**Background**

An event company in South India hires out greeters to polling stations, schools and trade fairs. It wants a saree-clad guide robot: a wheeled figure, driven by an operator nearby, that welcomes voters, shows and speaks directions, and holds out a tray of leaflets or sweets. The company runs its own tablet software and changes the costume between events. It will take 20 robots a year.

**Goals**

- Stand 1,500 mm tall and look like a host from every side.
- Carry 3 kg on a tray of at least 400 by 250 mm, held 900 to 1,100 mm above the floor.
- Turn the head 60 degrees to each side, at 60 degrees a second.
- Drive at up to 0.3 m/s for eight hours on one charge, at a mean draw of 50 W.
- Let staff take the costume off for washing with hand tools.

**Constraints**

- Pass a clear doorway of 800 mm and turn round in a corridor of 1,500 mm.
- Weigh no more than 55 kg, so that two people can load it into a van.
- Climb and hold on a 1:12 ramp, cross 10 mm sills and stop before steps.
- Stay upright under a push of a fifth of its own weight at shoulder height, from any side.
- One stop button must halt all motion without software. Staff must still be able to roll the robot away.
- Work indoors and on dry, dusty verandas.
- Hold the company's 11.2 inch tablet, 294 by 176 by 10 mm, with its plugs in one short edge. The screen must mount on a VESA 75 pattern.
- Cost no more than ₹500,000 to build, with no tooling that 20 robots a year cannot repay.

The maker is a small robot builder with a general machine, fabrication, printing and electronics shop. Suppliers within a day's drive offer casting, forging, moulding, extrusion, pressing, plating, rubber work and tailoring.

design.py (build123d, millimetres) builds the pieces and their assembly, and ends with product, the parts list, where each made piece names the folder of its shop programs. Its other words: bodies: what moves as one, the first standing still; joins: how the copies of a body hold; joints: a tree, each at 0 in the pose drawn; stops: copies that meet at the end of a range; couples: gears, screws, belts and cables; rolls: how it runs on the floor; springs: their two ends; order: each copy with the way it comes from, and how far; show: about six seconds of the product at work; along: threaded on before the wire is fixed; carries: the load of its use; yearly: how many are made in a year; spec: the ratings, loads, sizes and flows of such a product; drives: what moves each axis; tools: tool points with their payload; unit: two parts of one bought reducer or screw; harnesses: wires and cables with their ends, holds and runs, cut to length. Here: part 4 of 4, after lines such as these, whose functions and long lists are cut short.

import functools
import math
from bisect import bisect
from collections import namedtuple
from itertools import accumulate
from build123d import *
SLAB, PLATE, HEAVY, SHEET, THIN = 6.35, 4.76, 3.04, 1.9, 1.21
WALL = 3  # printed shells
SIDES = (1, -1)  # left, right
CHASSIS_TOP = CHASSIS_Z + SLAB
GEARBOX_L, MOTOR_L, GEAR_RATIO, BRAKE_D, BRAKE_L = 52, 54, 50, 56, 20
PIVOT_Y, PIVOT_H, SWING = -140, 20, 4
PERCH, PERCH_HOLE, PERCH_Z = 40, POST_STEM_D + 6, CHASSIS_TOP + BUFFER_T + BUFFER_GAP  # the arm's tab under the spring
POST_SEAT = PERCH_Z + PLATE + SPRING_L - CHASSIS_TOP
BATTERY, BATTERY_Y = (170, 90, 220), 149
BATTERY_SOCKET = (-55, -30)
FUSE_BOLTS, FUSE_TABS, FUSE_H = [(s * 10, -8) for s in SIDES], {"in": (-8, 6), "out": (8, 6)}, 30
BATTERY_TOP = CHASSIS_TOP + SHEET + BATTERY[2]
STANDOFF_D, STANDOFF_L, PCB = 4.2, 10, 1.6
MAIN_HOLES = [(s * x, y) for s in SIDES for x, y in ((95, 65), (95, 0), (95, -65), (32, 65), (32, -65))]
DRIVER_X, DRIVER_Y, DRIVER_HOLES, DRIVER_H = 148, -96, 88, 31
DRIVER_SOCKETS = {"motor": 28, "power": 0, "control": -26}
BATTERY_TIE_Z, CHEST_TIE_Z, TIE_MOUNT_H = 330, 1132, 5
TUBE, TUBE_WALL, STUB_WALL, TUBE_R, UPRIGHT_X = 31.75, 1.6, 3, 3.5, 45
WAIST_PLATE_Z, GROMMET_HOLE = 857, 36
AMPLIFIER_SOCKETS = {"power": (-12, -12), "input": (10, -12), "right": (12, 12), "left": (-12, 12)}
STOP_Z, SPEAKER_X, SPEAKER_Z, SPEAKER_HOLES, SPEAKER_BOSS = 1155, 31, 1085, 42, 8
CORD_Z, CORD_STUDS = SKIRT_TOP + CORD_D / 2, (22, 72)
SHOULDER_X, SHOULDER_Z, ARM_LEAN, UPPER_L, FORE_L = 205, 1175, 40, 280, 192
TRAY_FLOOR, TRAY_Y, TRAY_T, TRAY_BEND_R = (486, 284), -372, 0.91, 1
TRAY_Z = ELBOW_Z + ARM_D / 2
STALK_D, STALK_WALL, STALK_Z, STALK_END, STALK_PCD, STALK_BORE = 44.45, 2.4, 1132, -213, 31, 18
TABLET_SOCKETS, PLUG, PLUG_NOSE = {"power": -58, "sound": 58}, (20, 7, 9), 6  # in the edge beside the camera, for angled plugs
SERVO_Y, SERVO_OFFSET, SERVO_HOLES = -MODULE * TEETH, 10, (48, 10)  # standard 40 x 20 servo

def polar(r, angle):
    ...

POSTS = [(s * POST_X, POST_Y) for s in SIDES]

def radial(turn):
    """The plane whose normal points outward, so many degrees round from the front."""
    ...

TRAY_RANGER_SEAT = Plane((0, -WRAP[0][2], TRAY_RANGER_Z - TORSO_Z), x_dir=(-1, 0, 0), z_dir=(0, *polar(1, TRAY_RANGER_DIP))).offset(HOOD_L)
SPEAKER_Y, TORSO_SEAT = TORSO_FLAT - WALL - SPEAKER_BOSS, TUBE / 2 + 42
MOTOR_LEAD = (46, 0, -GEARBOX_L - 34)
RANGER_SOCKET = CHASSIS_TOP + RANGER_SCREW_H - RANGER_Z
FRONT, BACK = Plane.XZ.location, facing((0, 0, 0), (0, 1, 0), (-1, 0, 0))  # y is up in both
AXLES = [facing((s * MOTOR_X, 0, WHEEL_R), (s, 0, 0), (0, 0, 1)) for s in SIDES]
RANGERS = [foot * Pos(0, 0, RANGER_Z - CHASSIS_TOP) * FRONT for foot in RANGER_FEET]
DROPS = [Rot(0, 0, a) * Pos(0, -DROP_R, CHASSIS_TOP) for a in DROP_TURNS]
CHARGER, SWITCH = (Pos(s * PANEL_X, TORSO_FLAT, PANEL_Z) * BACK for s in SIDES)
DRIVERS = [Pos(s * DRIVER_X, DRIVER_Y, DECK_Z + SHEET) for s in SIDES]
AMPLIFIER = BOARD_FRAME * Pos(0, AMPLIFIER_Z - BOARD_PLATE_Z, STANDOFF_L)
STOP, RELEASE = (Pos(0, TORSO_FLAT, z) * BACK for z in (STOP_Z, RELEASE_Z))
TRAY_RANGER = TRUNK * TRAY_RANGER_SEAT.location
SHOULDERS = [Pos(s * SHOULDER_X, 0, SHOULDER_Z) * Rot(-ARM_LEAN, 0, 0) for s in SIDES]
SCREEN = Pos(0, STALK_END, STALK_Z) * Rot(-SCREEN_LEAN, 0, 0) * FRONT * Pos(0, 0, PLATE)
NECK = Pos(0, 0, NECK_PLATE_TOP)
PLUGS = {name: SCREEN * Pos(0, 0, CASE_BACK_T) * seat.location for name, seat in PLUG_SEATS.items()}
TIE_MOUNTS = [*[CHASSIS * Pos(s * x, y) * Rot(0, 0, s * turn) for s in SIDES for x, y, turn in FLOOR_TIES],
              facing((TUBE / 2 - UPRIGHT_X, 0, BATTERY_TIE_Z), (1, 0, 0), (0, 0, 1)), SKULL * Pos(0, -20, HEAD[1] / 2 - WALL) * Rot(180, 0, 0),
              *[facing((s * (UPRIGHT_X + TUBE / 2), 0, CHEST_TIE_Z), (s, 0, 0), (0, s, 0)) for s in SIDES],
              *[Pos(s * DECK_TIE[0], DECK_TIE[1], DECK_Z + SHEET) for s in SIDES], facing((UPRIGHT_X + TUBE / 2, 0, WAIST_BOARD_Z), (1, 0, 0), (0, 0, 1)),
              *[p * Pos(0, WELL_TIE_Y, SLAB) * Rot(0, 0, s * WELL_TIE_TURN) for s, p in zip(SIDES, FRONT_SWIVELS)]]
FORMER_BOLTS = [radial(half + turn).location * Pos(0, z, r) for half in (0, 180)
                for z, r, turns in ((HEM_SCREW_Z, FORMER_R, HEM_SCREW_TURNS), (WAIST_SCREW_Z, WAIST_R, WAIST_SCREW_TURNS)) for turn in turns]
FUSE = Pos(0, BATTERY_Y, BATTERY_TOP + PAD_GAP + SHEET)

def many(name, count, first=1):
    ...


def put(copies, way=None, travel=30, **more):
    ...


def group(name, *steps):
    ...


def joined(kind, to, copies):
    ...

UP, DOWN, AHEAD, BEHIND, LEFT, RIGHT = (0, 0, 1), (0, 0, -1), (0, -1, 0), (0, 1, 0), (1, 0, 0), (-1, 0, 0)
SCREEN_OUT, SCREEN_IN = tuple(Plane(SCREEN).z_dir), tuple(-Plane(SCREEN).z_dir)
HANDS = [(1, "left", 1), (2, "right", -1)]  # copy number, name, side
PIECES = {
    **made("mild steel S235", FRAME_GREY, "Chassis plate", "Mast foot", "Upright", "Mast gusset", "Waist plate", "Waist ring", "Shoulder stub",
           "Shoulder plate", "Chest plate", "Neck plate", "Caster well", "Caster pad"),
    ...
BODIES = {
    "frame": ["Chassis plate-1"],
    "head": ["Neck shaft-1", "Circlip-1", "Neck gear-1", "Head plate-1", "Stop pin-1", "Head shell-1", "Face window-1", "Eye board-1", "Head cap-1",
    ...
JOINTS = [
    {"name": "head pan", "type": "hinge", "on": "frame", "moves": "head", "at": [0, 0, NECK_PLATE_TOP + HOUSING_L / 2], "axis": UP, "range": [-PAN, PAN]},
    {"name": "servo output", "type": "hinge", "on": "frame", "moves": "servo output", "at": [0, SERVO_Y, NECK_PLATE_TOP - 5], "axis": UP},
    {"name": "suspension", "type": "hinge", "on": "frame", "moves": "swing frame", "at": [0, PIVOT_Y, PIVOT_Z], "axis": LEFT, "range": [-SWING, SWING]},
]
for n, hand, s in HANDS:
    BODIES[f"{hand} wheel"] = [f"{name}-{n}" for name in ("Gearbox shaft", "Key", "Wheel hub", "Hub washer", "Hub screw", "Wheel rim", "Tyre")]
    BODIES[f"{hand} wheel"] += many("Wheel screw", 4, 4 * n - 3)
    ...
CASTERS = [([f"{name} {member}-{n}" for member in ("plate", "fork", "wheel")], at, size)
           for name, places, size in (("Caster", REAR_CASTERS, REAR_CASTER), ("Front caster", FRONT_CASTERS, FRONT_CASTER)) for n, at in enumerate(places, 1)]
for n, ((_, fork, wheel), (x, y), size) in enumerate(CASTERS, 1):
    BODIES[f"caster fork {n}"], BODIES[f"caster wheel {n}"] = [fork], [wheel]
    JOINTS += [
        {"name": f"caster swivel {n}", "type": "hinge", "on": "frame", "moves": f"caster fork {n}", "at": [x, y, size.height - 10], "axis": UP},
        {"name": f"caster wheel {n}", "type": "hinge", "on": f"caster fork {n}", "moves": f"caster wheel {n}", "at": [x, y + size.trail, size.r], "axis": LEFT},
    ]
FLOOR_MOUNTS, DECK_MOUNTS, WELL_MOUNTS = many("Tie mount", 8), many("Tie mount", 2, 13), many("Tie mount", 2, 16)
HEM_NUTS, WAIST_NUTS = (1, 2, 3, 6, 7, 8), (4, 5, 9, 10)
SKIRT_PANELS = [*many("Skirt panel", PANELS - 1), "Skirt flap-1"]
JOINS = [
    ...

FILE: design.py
    *joined("weld", "Cross bar-1", ["Left swing arm-1", "Right swing arm-1"]),  # both motor seats bolted to one mandrel, which keeps the axles in line
    *joined("weld", "Tray-1", many("Tray corner", 4)),
    *[join for plate in ("Mast foot-1", "Waist plate-1", "Chest plate-1", "Neck plate-1") for join in joined("weld", plate, many("Upright", 2))],
    *[join for n in (1, 2) for join in joined("weld", f"Upright-{n}", [*many("Mast gusset", 2, 2 * n - 1), f"Shoulder stub-{n}"])],
    *joined("weld", "Mast foot-1", many("Mast gusset", 4)),
    *[[f"Shoulder plate-{n}", f"Shoulder stub-{n}", "weld"] for n in (1, 2)],
    ["Waist ring-1", "Waist plate-1", "weld"],
    ["Hem ring-1", "Base cover-1", "weld"],
    *joined("weld", "Stalk tube-1", ["Stalk foot-1", "Screen plate-1"]),
    *[join for n in (1, 2) for join in joined("crimp", f"Upright-{n}", many("Rivet nut", 2, 5 - 2 * n))],
    # bushes, clinch parts and pins are pressed cold; the knurled inserts are melted in
    *[join for n in (1, 2) for join in joined("press", f"Pivot block-{n}", [f"Pivot bush-{n}", *many("Block pin", 2, 2 * n - 1)])],
    *joined("press", "Cross bar-1", many("Pivot pin", 2)),
    ["Neck bush-1", "Neck shaft-1", "press"],
    *joined("press", "Deck-1", many("Deck standoff", len(MAIN_HOLES)) + many("Clinch nut", 4)),
    *[join for n in (1, 2, 3) for join in joined("press", f"Ranger bracket-{n}", many("Bracket nut", 2, 2 * n - 1))],
    *[[f"Ring nut-{n}", "Hem ring-1" if n in HEM_NUTS else "Waist ring-1", "press"] for n in HEM_NUTS + WAIST_NUTS],
    *joined("press", "Board plate-1", many("Waist standoff", 8)),
    *joined("press", "Torso front-1", many("Torso insert", 4) + many("Tray ranger insert", 2)),
    *joined("press", "Screen bezel-1", many("Bezel insert", 4)),
    *joined("press", "Head shell-1", many("Head insert", 10)),
    *joined("press", "Battery strap-1", many("Strap nut", 2)),
    *[join for n in (1, 2) for join in joined("press", f"Upper spar-{n}", many("Shoulder pin", 2, 2 * n - 1) + many("Elbow pin", 2, 4 * n - 3))],
    *[join for n in (1, 2) for join in joined("press", f"Forearm spar-{n}", many("Elbow pin", 2, 4 * n - 1))],
    *[join for n, hand, s in HANDS for join in joined("press", f"{hand.title()} arm cover-1", many("Arm insert", 2, 2 * n - 1))],
    *[join for n, hand, s in HANDS for join in joined("press", f"{hand.title()} hand-1", many("Hand insert", 2, 2 * n - 1))],
    ["Stop pin-1", "Head plate-1", "press"],
    # bonded; the neck bearings slide on, with retaining compound
    *joined("glue", "Neck shaft-1", many("Bearing inner ring", 2)),
    *joined("glue", "Head shell-1", ["Face window-1", *many("Eye lens", 2), "Tie mount-10"]),
    *joined("glue", "Screen back-1", many("Tablet pad", 4)),
    *joined("glue", "Chassis plate-1", FLOOR_MOUNTS),
    *joined("glue", "Deck-1", DECK_MOUNTS),
    *[[mount, f"Caster pad-{n}", "glue"] for n, mount in enumerate(WELL_MOUNTS, 1)],
    *joined("glue", "Upright-1", ["Tie mount-11", "Tie mount-15"]),
    *joined("glue", "Upright-2", ["Tie mount-9", "Tie mount-12"]),
    *joined("glue", "Battery strap-1", many("Battery pad", 4)),
    *joined("glue", "Battery cradle-1", many("Battery pad", 4, 5)),
    ["Display-1", "Tablet-1", "glue"],
    *[join for n in (1, 2) for join in ([f"Buffer-{n}", "Chassis plate-1", "glue"], [f"Buffer-{n + 2}", f"Stop post-{n}", "glue"])],
    # the costume is sewn into one; it opens down the back and under the left arm, and the pallu is sewn on in front only
    *joined("sew", "Waist band-1", [*SKIRT_PANELS, "Saree wrap-1"]),
    *[[a, b, "sew"] for a, b in zip(["Skirt tape-1", *SKIRT_PANELS], [*SKIRT_PANELS, "Skirt tape-1"])],
    *joined("sew", "Hip drape-1", SKIRT_PANELS[1:3]),  # where it lies on their ridges
    *joined("sew", "Saree wrap-1", ["Pallu-1", *many("Tape tab", 2)]),
    *joined("sew", "Pallu-1", many("Tape tab", 2, 3)),
    *joined("tie", "Waist cord-1", many("Cord stud", 2)),  # with thread
    ["Waist band-1", "Skirt former-1", "tie"],  # the cord draws it shut round both halves
    *[[f"Tray tie-{n}", f"Forearm cover-{n}", "tie"] for n in (1, 2)],
    *[[f"Waist {kind}-1", "Waist band-1", "tie"] for kind in ("cord", "string")],
]


def ring_nuts(numbers, rise):
    return [put(f"Ring nut-{n}", path=[list(-25 * Plane(FORMER_BOLTS[n - 1]).z_dir), [0, 0, rise]]) for n in numbers]


def drive_steps(n, hand, s):
    out, inward = (s, 0, 0), (-s, 0, 0)
    return [
        put(f"Pivot pin-{n}", out),
        group(f"{hand} gearmotor", put([f"Drive motor-{n}", f"Motor rotor-{n}"]), put([f"{name}-{n}" for name in ("Gearbox", "Gearbox shaft", "Sun gear")], out),
              put(many("Flange screw", 4, 4 * n - 3), inward, 70)),
        put(f"@{hand} gearmotor", path=[[-s * 50, 0, 0], [0, 0, 100]]), put(many("Motor screw", 4, 4 * n - 3), out), put(f"Key-{n}", UP),
        put(f"Wheel hub-{n}", out, 50), put(f"Hub washer-{n}", out), put(f"Hub screw-{n}", out),
        put([f"Wheel rim-{n}", f"Tyre-{n}"], out, 50), put(many("Wheel screw", 4, 4 * n - 3), out, 45),
        group(f"{hand} pivot", put(f"Pivot block-{n}"), put(f"Pivot bush-{n}", inward)),
        put(f"@{hand} pivot", out),
    ]


def arm_steps(n, hand, s):
    out, inward, side = (s, 0, 0), (-s, 0, 0), hand.title()
    along, cores = Plane(SHOULDERS[0]).z_dir, many("Spar core", 3, 3 * n - 2)
    pair = lambda *names: [copy for name in names for copy in many(name, 2, 2 * n - 1)]
    return [
        group(f"{hand} upper spar", put(f"Upper spar-{n}"), put(cores[0], along, 75), put(cores[1], -along, 90)),
        group(f"{hand} forearm spar", put(f"Forearm spar-{n}"), put(cores[2], BEHIND, 90)),
        group(f"{hand} spars", put(f"Elbow gusset-{2 * n}"), put(f"@{hand} upper spar", LEFT), put(f"@{hand} forearm spar", LEFT),
              put(f"Elbow gusset-{2 * n - 1}", LEFT), put(many("Elbow pin", 4, 4 * n - 3), out, 50),
              put(pair("Elbow pivot bolt", "Elbow bolt"), out, 50), put(pair("Elbow pivot nut", "Elbow nut"), inward)),
        put(f"@{hand} spars", out),
        put(pair("Shoulder pin"), out, 50),
        put([f"Shoulder pivot bolt-{n}", f"Shoulder lock bolt-{n}"], out, 50),
        group(f"{hand} arm cover", put(f"{side} arm cover-1"), put(many("Arm insert", 2, 2 * n - 1), inward, 60)),
        put(f"@{hand} arm cover", out, 80),
        put(f"{side} arm lid-1", path=[[-s * 30, 0, 0], [0, *polar(-58, 90 - ARM_LEAN)]]),
        put(many("Arm screw", 2, 2 * n - 1), inward, 60),
        put(f"Forearm cover-{n}", AHEAD, 240),
        group(f"{hand} hand", put(f"{side} hand-1"), put(pair("Hand insert"), UP)),
        put(f"@{hand} hand", AHEAD, 120),
    ]


def ranger_steps(n, frame):
    out = Plane(frame).z_dir
    return [group(f"ranger {n}", put(f"Ranger bracket-{n}"), put(many("Bracket nut", 2, 2 * n - 1), -out),
                  put(f"Ranger-{n}", out), put(many("Ranger screw", 2, 2 * n - 1), out)),
            put(f"@ranger {n}", UP, 60), put(many("Angle screw", 2, 2 * n - 1), UP)]


# Screws and set screws in tapped metal go in with medium threadlocker; bolts have locknuts.
ORDER = [
    # running gear
    put("Chassis plate-1"), put(many("Caster well", 2), UP), put(many("Caster pad", 2), UP), put(many("Buffer", 2), UP),
    group("drives", put("Cross bar-1"), put("Left swing arm-1", LEFT), put("Right swing arm-1", RIGHT), *[step for hand in HANDS for step in drive_steps(*hand)]),
    put("@drives", UP, 160), put(many("Block pin", 4), UP, 50), put(many("Block screw", 4), UP, 50),
    put(many("Drive spring", 2), UP),
    *[step for n in (1, 2) for step in (group(f"post {n}", put(f"Stop post-{n}"), put(f"Buffer-{n + 2}", DOWN, 50)), put(f"@post {n}", UP, 70))],
    put(many("Post screw", 2), DOWN),
    *[put(members, DOWN, 50) for members, _, _ in CASTERS],
    put(many("Caster screw", 16), DOWN, 70),
    # mast
    group("mast", put("Mast foot-1"), put(many("Upright", 2), UP), put(many("Mast gusset", 4), UP), put("Waist plate-1", UP, 360), put("Waist ring-1", UP, 380),
          put("Chest plate-1", AHEAD), *[put(f"{name}-{n}", (s, 0, 0)) for n, hand, s in HANDS for name in ("Shoulder stub", "Shoulder plate")],
          put("Neck plate-1", UP), *ring_nuts(WAIST_NUTS, -50), put(many("Rivet nut", 4), BEHIND)),
    group("base cover", put("Base cover-1"), put("Hem ring-1", UP), *ring_nuts(HEM_NUTS, 50)),
    group("stalk", put("Stalk foot-1"), put("Stalk tube-1", AHEAD), put("Screen plate-1", AHEAD)),
    put("@mast", UP, 120), put(many("Mast bolt", 4), UP, 130), put(many("Mast nut", 4), DOWN), put("Waist grommet-1", UP),
    # sensors, battery and deck
    *[step for n, frame in enumerate(RANGERS, 1) for step in ranger_steps(n, frame)],
    put(many("Drop sensor", 8), UP), put(many("Drop sensor screw", 16), UP), put(FLOOR_MOUNTS + WELL_MOUNTS, UP, 15),
    put(["Tie mount-9", "Tie mount-11", "Tie mount-15"], LEFT), put("Tie mount-12", RIGHT),
    group("cradle", put("Battery cradle-1"), put(["Battery pad-5", "Battery pad-7"], AHEAD), put(["Battery pad-6", "Battery pad-8"], BEHIND)),
    put("@cradle", UP), put("Battery-1", UP, 40),
    group("strap", put("Battery strap-1"), put(many("Strap nut", 2), DOWN), put(many("Battery pad", 2), DOWN), put("Battery pad-3", RIGHT),
          put("Battery pad-4", LEFT), put("Fuse holder-1", UP), put(many("Fuse screw", 2), UP, 40)),
    put("@strap", UP, 190), put(many("Strap screw", 2), UP),
    put(many("Deck pillar", 4) + many("Cover pillar", 8), UP),
    group("deck", put("Deck-1"), put(many("Deck standoff", len(MAIN_HOLES)) + many("Clinch nut", 4), DOWN), put(["Main board-1", *many("Motor driver", 2), *DECK_MOUNTS], UP),
          put(many("Main board screw", len(MAIN_HOLES)) + many("Driver screw", 4), UP, 40)),
    put("@deck", UP, 60), put(many("Deck screw", 4), UP),
    put("@base cover", UP, 1200), put(many("Cover screw", 8), UP),
    group("waist boards", put("Board plate-1"), put(many("Waist standoff", 8), AHEAD), put(["Waist board-1", "Amplifier-1"], BEHIND), put(many("Waist board screw", 8), BEHIND)),
    put("@waist boards", BEHIND), put(many("Board plate screw", 4), BEHIND),
    # neck
    group("neck", put("Neck housing-1"), put(["Bearing outer ring-1", "Bearing inner ring-1"], UP, 90), put("Bearing spacer-1", UP, 90),
          put(["Bearing outer ring-2", "Bearing inner ring-2"], UP), put("Neck shaft-1", UP, 130), put("Circlip-1", DOWN, 40),
          put("Neck gear-1", DOWN), put("Gear circlip-1", DOWN), put("Set screw-1", BEHIND), put("Neck bush-1", DOWN)),
    put("@neck", UP, 50), put(many("Housing screw", 4), UP, 90),
    put(["Servo-1", "Servo horn-1"], UP), put(many("Servo screw", 4), UP, 40), put("Servo gear-1", DOWN), put(many("Horn screw", 4), DOWN),
    # arms, chest and screen
    *[step for hand in HANDS for step in arm_steps(*hand)],
    group("torso front", put("Torso front-1"), put(many("Torso insert", 4), BEHIND),
          *[put(copies, TRAY_RANGER_SEAT.z_dir, 120) for copies in (many("Tray ranger insert", 2), "Tray ranger-1", many("Tray ranger screw", 2))]),
    put("@torso front", AHEAD, 200),
    put("@stalk", AHEAD, 130), put(many("Stalk screw", 3), BEHIND, 50),
    put("Screen back-1", SCREEN_OUT), put(many("Screen screw", 4), SCREEN_OUT), put(many("Tablet pad", 4), SCREEN_OUT),
    group("tablet", put(["Tablet-1", "Display-1"]), put(["Power plug-1", "Sound plug-1"], RIGHT)),
    put("@tablet", SCREEN_OUT),
    group("bezel", put("Screen bezel-1"), put(many("Bezel insert", 4), SCREEN_IN)),
    put("@bezel", SCREEN_OUT), put(many("Bezel screw", 4), SCREEN_IN, 25),
    # head
    put("Neck collar-1", UP, 90), put(many("Collar screw", 3) + many("Collar foot screw", 2), UP, 60),
    group("head", put("Head shell-1"), put(many("Head insert", 8), BEHIND, 150), put("Head insert-9", LEFT), put("Head insert-10", RIGHT),
          put("Face window-1", AHEAD), put(many("Eye lens", 2), AHEAD), put("Eye board-1", BEHIND, 150), put(many("Eye board screw", 4), BEHIND, 150),
          put("Head plate-1", path=[[0, 0, 30], [0, 90, 0]]), put(many("Head plate screw", 4), DOWN), put("Stop pin-1", DOWN), put("Tie mount-10", path=[[0, 0, -20], [0, 90, 0]]),
          *[put(f"{name}-{n}", (s, 0, 0)) for n, hand, s in HANDS for name in ("Ear", "Ear screw")]),
    put("@head", UP, 60), put("Set screw-2", BEHIND, 50), put("Head cap-1", BEHIND), put(many("Head cap screw", 4), BEHIND, 50),
    # shells
    group("torso back", put("Torso back-1"), put(many("Speaker", 2), AHEAD, 120), put(many("Speaker screw", 8), AHEAD, 120),
          put(["Stop button-1", "Release button-1", "Main switch-1", "Charge socket-1"], BEHIND, 50),
          put(["Stop button nut-1", "Release nut-1", "Switch nut-1", "Socket plate-1"], AHEAD, 120), put(many("Socket screw", 2), BEHIND)),
    put("@torso back", BEHIND, 150), put(many("Torso screw", 4), BEHIND, 150),
    put("Skirt former-1", AHEAD, 300), put("Skirt former-2", BEHIND, 300),
    *[put(f"Former screw-{n}", Plane(place).z_dir) for n, place in enumerate(FORMER_BOLTS, 1)],
    # the costume, sewn beforehand, is laid over the shoulder, wrapped round and closed on its tapes
    *[put(copy, in_place="wound") for copy in ("Waist band-1", "Saree wrap-1", "Pallu-1", *SKIRT_PANELS, "Skirt tape-1", "Hip drape-1")],
    put(many("Tape tab", 2), BEHIND), put(many("Tape tab", 2, 3), BEHIND, 120),
    put(["Waist cord-1", "Waist string-1"], in_place="tied"),
    *[put(f"Cord stud-{n}", radial(turn).z_dir) for n, turn in enumerate(CORD_STUDS, 1)],
    put(many("Safety pin", 2), in_place="opened"),
    # tray
    group("tray", put("Tray-1"), put(many("Tray corner", 4), UP)),
    put("@tray", path=[[0, 0, 5], [0, -330, 0]]), put(many("Tray screw", 4), UP, 32), put(many("Tray tie", 2), in_place="tied"),
]

# Rails
#   BAT    25.6 V, 20 Ah pack through the 15 A fuse on its strap, 10 A, peaks of 12 A
#          charged at up to 4 A through fuse F2 (5 A) from the socket in the back, whose third pole inhibits driving
#   VIN    BAT through fuse F3 (3 A) and the main switch, 2.2 A
#   STOP   VIN through the stop button, 0.5 A: the coils of relays K1 and K2 and of both brakes
#   FREE   the charge line (BAT through F2, or the charger itself) through a 0.5 A resettable fuse and the release button, 0.35 A: both brakes only
#   VMOT   BAT through K1 and K2 in series (30 A each; a resistor across K2 precharges it), 2 x 3.8 A, peaks of 2 x 4.75 A
#   +6V    converter U2 on VMOT behind fuse F1 (2 A), 3 A: servo, 2 A stalled
#   +12V   converter U1 on VIN, 3 A: amplifier 1.5 A at full power, eyes 0.04 A behind a 0.2 A resettable fuse
#   +5V    converter U3 on VIN, 3 A: drop sensors and U4, which gives +3V3 (0.8 A) to controller and rangers
#   VBUS   5 V from the waist board's converter on VIN, 3 A: tablet 2 A, tray ranger 0.08 A behind a 0.2 A resettable fuse
# Loads and inputs
#   wheel motors and their Hall sensors   a motor driver each, by the motor lead; the drivers slow them in service
#   brakes                                main board J15, J16, by the motor leads; springs apply them, and the controller lifts them to drive
#   release button                        by mast loom and release lead: while it is held the brakes are off, stopped or switched off too; a diode keeps FREE from the relays
#   motor drivers                         main board J3, J4 (VMOT) and J7, J8, by the supply and control leads; a jump in their current, read at a shunt, stops the robot
#   neck servo, eyes                      controller, by mast loom, waist board and neck loom
#   tray ranger                           waist board J8, by its lead; it watches the tray's way, from 6 degrees above level to 50 below
#   rangers, drop sensors                 main board J9 to J13, by the front ranger lead and the front and rear looms
#   stop button, main switch              by mast loom and back loom: either one cuts wheels and head and applies the brakes; the controller reads both relays back
#   tablet, amplifier, speakers           waist board J5, J6, by the tablet, sound, amplifier and speaker leads

# What each kind of plug carries, from pin 1 on; {} stands for the side or number
PINS = {
    "power": ["GND", "BAT"], "driver": ["GND", "VMOT"], "brake": ["BRAKE", "BRAKE_LOW"], "charge": ["CHARGE", "GND", "INHIBIT"],
    "control": ["GND", "PWM_{}", "DIR_{}", "SLOW", "SPEED_{}"], "ranger": ["+3V3", "TRIG", "ECHO_{}", "GND"], "drop": ["DROP_{}", "GND", "+5V"],
    "phases": ["U_{}", "V_{}", "W_{}"], "hall": ["HALL_PLUS_{}", "HALL_MINUS_{}", "HALL_A_{}", "HALL_B_{}", "HALL_C_{}"],
    "loom": ["+6V", "+12V", "SERVO", "EYES", "AHEAD", "STOP", "FREE", "GND", "CHARGE", "GND", "INHIBIT", "KEY", "VIN", "GND"],
    "servo": ["GND", "+6V", "SERVO"], "eyes": ["EYES_PLUS", "EYES_LOW"], "ahead": ["AHEAD", "GND", "AHEAD_PLUS"], "back": ["KEY", "VIN", "VIN", "STOP"],
    "12 V": ["+12V", "GND"], "5 V": ["VBUS", "GND"], "speaker": ["SPEAKER_A_{}", "SPEAKER_B_{}"], "release": ["STANDBY", "FREE"],
}
FEED = "2.5 mm2 silicone"


def pins(kind, side=""):
    return [net.format(side) for net in PINS[kind]]


def header(board, number, **more):
    return {"board": f"{board} board-1", "ref": f"J{number}", **more}


def terminal(copy, by, frame, at, out=UP, row=LEFT, **more):
    """An end on a bought unit, given in the unit's own frame."""
    plane = Plane(frame)
    way = lambda v: tuple(plane.from_local_coords(v) - plane.origin)
    return {"on": copy, "by": by, "at": tuple(plane.from_local_coords(at)), "out": way(out), "row": way(row), **more}


def mounted(number, d):
    """A tie through a tie mount, round a bundle of diameter d."""
    plane = Plane(TIE_MOUNTS[number - 1])
    return {"tie": f"Tie mount-{number}", "at": tuple(plane.from_local_coords((0, 0, TIE_MOUNT_H + d / 2))), "along": tuple(plane.y_dir)}


def tied(number, face, z, d):
    """A tie round an upright and a bundle of diameter d that lies on one of its faces."""
    return {"tie": f"Upright-{number}", "at": tuple(Vector(SIDES[number - 1] * UPRIGHT_X, 0, z) + Vector(face) * (TUBE + d) / 2), "along": UP}


def wires(nets, a, b, size, colours, amps, first=1, skip=0):
    """Wires from pin to like pin; at end a, so many pins are skipped first."""
    return [[net, f"{a}.{pin + skip}", f"{b}.{pin}", f"{size} {colour}", amps] for pin, (net, colour) in enumerate(zip(nets, colours.split()), first)]


def lead(name, after, a, b, way, *conductors, cover=None, **holds):
    """A harness of one run, from end a to end b."""
    run = ["a", *way, "b"]
    return {"name": name, "after": after, "ends": {"a": a, "b": b}, "holds": holds, "runs": [{"via": run, "cover": cover} if cover else run],
            "wires": [wire for nets, *rest in conductors for wire in wires(nets, "a", "b", *rest)]}


def side_harnesses(n, hand, s):
    side, letter, after = hand.title(), hand[0].upper(), "Deck screw-1"
    driver = lambda by, name: terminal(f"Motor driver-{n}", by, DRIVERS[n - 1], (0, DRIVER_SOCKETS[name], DRIVER_H))
    drop = lambda k: terminal(f"Drop sensor-{4 * n - 4 + k}", "JST PH 3", DROPS[4 * n - 5 + k], (0, 0, 15))
    drop_wires = lambda k, skip: wires(pins("drop", 4 * n - 4 + k), "input", f"drop{k}", "AWG24", "yellow black red", 0.02, skip=skip)
    return [
        {"name": f"{side} motor lead", "after": after,
         "ends": {"motor": terminal(f"Drive motor-{n}", "lead", AXLES[n - 1], MOTOR_LEAD, LEFT, BEHIND), "driver": driver("Mini-Fit 2x4", "motor"),
                  "brake": header("Main", 14 + n)},
         "holds": {"fork": {"at": [s * 125, -40, 235], "along": AHEAD}},
         "runs": [{"via": ["motor", 150, [s * 110, -4, 200], "fork"], "cover": "braid"}, ["fork", 65, "driver"], ["fork", 110, [s * 108, -80, 218], "brake"]],
         "wires": wires(pins("phases", letter), "motor", "driver", "AWG18 silicone", "yellow green blue", 3.8)
                  + wires(pins("hall", letter), "motor", "driver", "AWG26 silicone", "red black white grey violet", 0.02, 4)
                  + wires(PINS["brake"], "motor", "brake", "AWG24 silicone", "orange brown", 0.2, skip=8)},
        lead(f"{side} supply lead", after, header("Main", 2 + n), driver("XT60", "power"), [130, [s * 120, -107, 235]], (PINS["driver"], FEED, "black red", 3.8)),
        lead(f"{side} control lead", after, header("Main", 6 + n), driver("JST XH 5", "control"), [105, [s * 120, -138, 208]],
             (pins("control", letter), "AWG24", "black white yellow blue green", 0.02)),
        {"name": f"{side} front loom", "after": after,
         "ends": {"input": header("Main", 11 + n), "drop1": drop(1), "drop2": drop(2)},
         "holds": {"t1": mounted(4 * n - 3, 3), "t2": mounted(15 + n, 3)},
         "runs": [["input", 150, [s * 68, -222, 188], [s * 60, -236, 130], "t2", 57, [s * 108, -267, 114], "drop1"],
                  ["input", 210, [s * 110, -205, 190], [s * 150, -210, 140], [s * 170, -197, 90], "t1", 135, [s * 236, -168, 88], [s * 244, -132, 104], "drop2"]],
         "wires": drop_wires(1, 0) + drop_wires(2, 3)},
        {"name": f"{side} rear loom", "after": after,
         "ends": {"input": header("Main", 9 + n), "ranger": ranger_end(n + 1), "drop3": drop(3), "drop4": drop(4)},
         "holds": {"t1": mounted(4 * n - 2, 3), "t2": mounted(4 * n - 1, 7), "t3": mounted(4 * n, 7), "t4": mounted(12 + n, 7)},
         "runs": [["drop3", 95, [s * 262, 128, 108], "t1", 195, [s * 178, 226, 102], [s * 138, 242, 106], [s * 102, 242, 94], "t2"],
                  ["drop4", 90, [s * 104, 262, 112], "t2"], ["ranger", 65, "t2"],
                  {"via": ["t2", 120, [s * 95, 190, 90], [s * 100, 149, 98], "t3", 195, [s * 92, 56, 118], [s * 75, 0, 146], "t4"], "cover": "spiral"},
                  ["t4", 80, [s * 68, -80, 190], "input"]],
         "wires": wires(pins("ranger", letter), "input", "ranger", "AWG24", "red white yellow black", 0.02) + drop_wires(3, 4) + drop_wires(4, 7)},
        lead(f"{side} speaker lead", "Head cap screw-1", amplifier_end("JST XH 2", hand, keyed="a sleeve marked L or R"),
             terminal(f"Speaker-{n}", "solder", Pos(s * SPEAKER_X, SPEAKER_Y, SPEAKER_Z) * BACK, (0, -22, -10), DOWN, pitch=10),
             [160, [s * 45, 70, 1000]], (pins("speaker", letter), "AWG22", "red black", 1.1), cover="twisted"),
    ]


def ranger_end(n):
    return terminal(f"Ranger-{n}", "JST XH 4", RANGERS[n - 1], (0, RANGER_SOCKET + 1, -7), DOWN)


def amplifier_end(by, name, **more):
    return terminal("Amplifier-1", by, AMPLIFIER, (*AMPLIFIER_SOCKETS[name], PCB + 7), **more)


def tablet_end(by, name):
    return terminal("Tablet-1", by, PLUGS[name], (PLUG[0] - PLUG_NOSE, 0, PLUG[2] / 2), LEFT, UP, drawn=f"{name.title()} plug-1")


def tablet_way(s):
    """Through the stalk, along the back of the tablet and round its edge."""
    inside = lambda *p: list(Plane(SCREEN).from_local_coords(p))
    return ["t1", 385, [-14, 22, 1126], [s * 3, -20, STALK_Z], [s * 9, -110, STALK_Z - 10], inside(0, s * 4, -25), inside(-30, s * 4, 7),
            "t2", 120, inside(-115, s * 4, 7), inside(-143, s * 16, 8)]


def taped(s, d):
    """Tape over a lead of diameter d in the screen's case."""
    return {"by": "tape", "on": "Screen back-1", "at": tuple(Plane(SCREEN).from_local_coords((-70, s * 8, WALL + d / 2))), "along": RIGHT}


HARNESSES = [
    {"name": "Battery lead", "after": "Deck screw-1",
     "ends": {"board": header("Main", 1), "pack": terminal("Battery-1", "XT60", Pos(0, BATTERY_Y, BATTERY_TOP), (*BATTERY_SOCKET, 8)),
              **{name: terminal("Fuse holder-1", "spade 6.3", FUSE, (*at, FUSE_H)) for name, at in FUSE_TABS.items()}},
     "holds": {"t1": mounted(9, 9)},
     "runs": [{"via": ["board", 195, [-16, -62, 290], "t1"], "cover": "braid"}, ["t1", 150, [-42, 85, 350], "pack"], ["t1", 190, [0, 115, 375], "out"],
              {"via": ["pack", 120, [-32, 137, 375], "in"], "cover": "sleeve"}],
     "wires": [["PACK", "pack.2", "in.1", f"{FEED} red", 10], ["BAT", "out.1", "board.2", f"{FEED} red", 10], ["GND", "pack.1", "board.1", f"{FEED} black", 10]]},
    *[harness for hand in HANDS for harness in side_harnesses(*hand)],
    lead("Front ranger lead", "Deck screw-1", header("Main", 9), ranger_end(1), [165, [40, -222, 188], [18, -240, 125]],
         (pins("ranger", "F"), "AWG24", "red white yellow black", 0.02)),
    lead("Mast loom", "Board plate screw-1", header("Main", 6), header("Waist", 1),
         [120, [14, -50, 212], "t1", 136, "t2", 136, "t3", 136, "t4", 136, "t5", 240, [5, 0, WAIST_PLATE_Z], [0, 30, 905], [0, 78, 940]],
         (PINS["loom"], "AWG20", "orange red white yellow green blue white-blue black brown black grey violet pink black", 2), cover="braid",
         **{f"t{k}": tied(1, RIGHT, z, 8.5) for k, z in enumerate(range(255, 800, 135), 1)}),
    {"name": "Neck loom", "after": "Set screw-2",
     "ends": {"drive": header("Waist", 2), "light": header("Waist", 3), "eyes": header("Eye", 1),
              "servo": terminal("Servo-1", "lead", NECK, (SERVO_OFFSET + 20, SERVO_Y, 24), LEFT, BEHIND)},
     "holds": {"t1": tied(1, BEHIND, 1080, 5), "t2": mounted(10, 2.8), "t3": mounted(11, 3.2)},
     "runs": [["drive", 130, [48, 58, 1010], "t1"], ["light", 125, [36, 56, 1015], "t1"],
              ["t1", 70, [64, 19, 1107], "t3", 155, [72, -34, 1165], [76, -46, 1205], "servo"],
              {"via": ["t1", 470, [22, 20, 1125], [0, 0, 1155], [0, 0, 1325], [0, 25, 1440], "t2"], "cover": "sleeve"}, ["t2", 115, [0, -55, 1440], "eyes"]],
     "wires": wires(PINS["servo"], "drive", "servo", "AWG22", "brown red orange", 2)
              + wires(["EYES_PLUS>+12V", "EYES_LOW>GND"], "light", "eyes", "AWG26 silicone", "red black", 0.04)},
    lead("Tray ranger lead", "Stalk screw-1", header("Waist", 8), terminal("Tray ranger-1", "JST PH 3", TRAY_RANGER, (0, 0, PCB + 5)),
         [100, [78, 50, 988], [84, 26, 980], "t1", 150, [52, -36, 970], [10, -70, 966]], (PINS["ahead"], "AWG26", "green black orange", 0.08), t1=mounted(15, 2)),
    lead("Release lead", "Head cap screw-1", header("Waist", 9), terminal("Release button-1", "spade 2.8", RELEASE, (0, 0, -29), DOWN, pitch=8),
         [160, [92, 52, 965], [94, 14, 1010], "t1", 230, [82, 22, 1110], [62, 48, 1160], [20, 52, 1195]], (PINS["release"], "AWG22", "brown white", 0.35),
         cover="sleeve", t1=tied(1, LEFT, 1062, 4)),
    lead("Tablet lead", "Tablet pad-1", header("Waist", 5, fitted_in_place=True), tablet_end("USB-C", "power"), [120, [-40, 60, 1015], *tablet_way(-1)],
         (PINS["5 V"], "AWG20", "red black", 2), t1=tied(2, BEHIND, 1075, 3.5), t2=taped(-1, 3.5)),
    {**lead("Sound lead", "Tablet pad-1", amplifier_end("JST XH 3", "input", fitted_in_place=True), tablet_end("jack", "sound"),
            [150, [-22, 72, 1025], [-27, 30, 1062], *tablet_way(1)], t1=tied(2, LEFT, 1090, 3), t2=taped(1, 3)),
     "cables": [{"kind": "2x0.08 screened cable", "d": 3, "from": "a", "to": "b",
                 "cores": [["SOUND_L", "1", "1", "white", 0.01], ["SOUND_R", "2", "2", "red", 0.01], ["SOUND_SCREEN", "3", "3", "screen", 0.01]]}]},
    lead("Amplifier lead", "Board plate screw-1", header("Waist", 6), amplifier_end("JST VH 2", "power"), [55, [12, 60, 997]],
         (PINS["12 V"], "AWG20", "red black", 1.5)),
    {"name": "Back loom", "after": "Head cap screw-1",
     "ends": {"board": header("Waist", 4), "stop": terminal("Stop button-1", "spade 2.8", STOP, (0, 0, -39), DOWN, pitch=8),
              "switch": terminal("Main switch-1", "spade 6.3", SWITCH, (0, 0, -28), DOWN, pitch=10)},
     "holds": {"t1": tied(2, RIGHT, 1062, 4), "t2": mounted(12, 4)},
     "runs": [["board", 110, [-78, 48, 1010], "t1", 72, "t2", 135, [-62, 28, 1150], [-25, 40, 1150], "stop"], ["t2", 135, [-80, 26, 1150], [-78, 52, 1125], "switch"]],
     "wires": wires(PINS["back"][:2], "board", "switch", "AWG22", "violet pink", 2.2) + wires(PINS["back"][2:], "board", "stop", "AWG22", "pink blue", 0.5, skip=2)},
    lead("Charge lead", "Head cap screw-1", header("Waist", 7), terminal("Charge socket-1", "solder", CHARGER, (0, 0, -25), DOWN, pitch=6),
         [230, [78, 62, 1020], [80, 52, 1110]], (PINS["charge"], "AWG18", "red black blue", 4), cover="sleeve"),
]

product = {
    "name": "Saree-clad guide robot",
    "yearly": 20,
    "pieces": PIECES,
    "bodies": BODIES,
    "joins": JOINS,
    "joints": JOINTS,
    "stops": [{"joint": "suspension", "at": at, "between": [f"{hand.title()} swing arm-1", f"Buffer-{n + upper}"]}
              for n, hand, s in HANDS for at, upper in ((-SWING, 0), (SWING, 2))],
    "springs": [{"copy": f"Drive spring-{n}", "from": ["swing frame", [*at, PERCH_Z + PLATE]], "to": ["frame", [*at, CHASSIS_TOP + POST_SEAT]]}
                for n, at in enumerate(POSTS, 1)],
    "couples": [{"follows": "servo output", "drive": "head pan", "ratio": -1, "between": ["Servo gear-1", "Neck gear-1"]},
                *[{"follows": f"{hand} rotor", "drive": f"{hand} wheel", "ratio": GEAR_RATIO, "between": [f"Sun gear-{n}", f"Gearbox shaft-{n}"], "unit": True}
                  for n, hand, s in HANDS]],
    # wheels: 0.191 N m x 50 x 0.8 at 3.8 A, the drivers set to 4.75 A, the controller to 0.3 m/s; head: a third of the servo's stall torque without end
    # brakes: 0.12 N m x 50 = 6 N m a wheel, against 1.6 N m on a 1:12 ramp
    "drives": [*[{"joint": f"{hand} wheel", "by": [f"Drive motor-{n}", f"Motor rotor-{n}"], "rated": 7.6, "peak": 9.5, "speed": 360, "brake": True} for n, hand, s in HANDS],
               {"joint": "head pan", "by": ["Servo-1", "Servo horn-1"], "rated": 0.6, "peak": 1.7, "speed": 60}],
    "rolls": {"along": AHEAD, "wheels": [*[[f"{hand} wheel", f"Tyre-{n}"] for n, hand, s in HANDS],
                                         *[[f"caster wheel {n}", members[-1]] for n, (members, _, _) in enumerate(CASTERS, 1)]]},
    "tools": [{"on": "Tray-1", "at": [0, TRAY_Y, TRAY_Z + TRAY_T], "payload_kg": 3}],
    "carries": [{"on": ["Tray-1"], "newtons": 30}],
    "order": ORDER,
    "harnesses": HARNESSES,
    "show": [{"light": True, "seconds": 0.3}, {"move": {"roll": 450}, "seconds": 1.8}, {"move": {"head pan": 45}, "seconds": 0.9},
             {"move": {"head pan": -45}, "seconds": 1.6}, {"move": {"head pan": 0, "roll": 0}, "seconds": 1.8}],
    "spec": {"grams": 47000,
             "size": [None, None, 1500], "volts": 25.6, "watts": 50, "run_hours": 8, "mates": [["Screen plate-1", "VESA 75"]]},
}
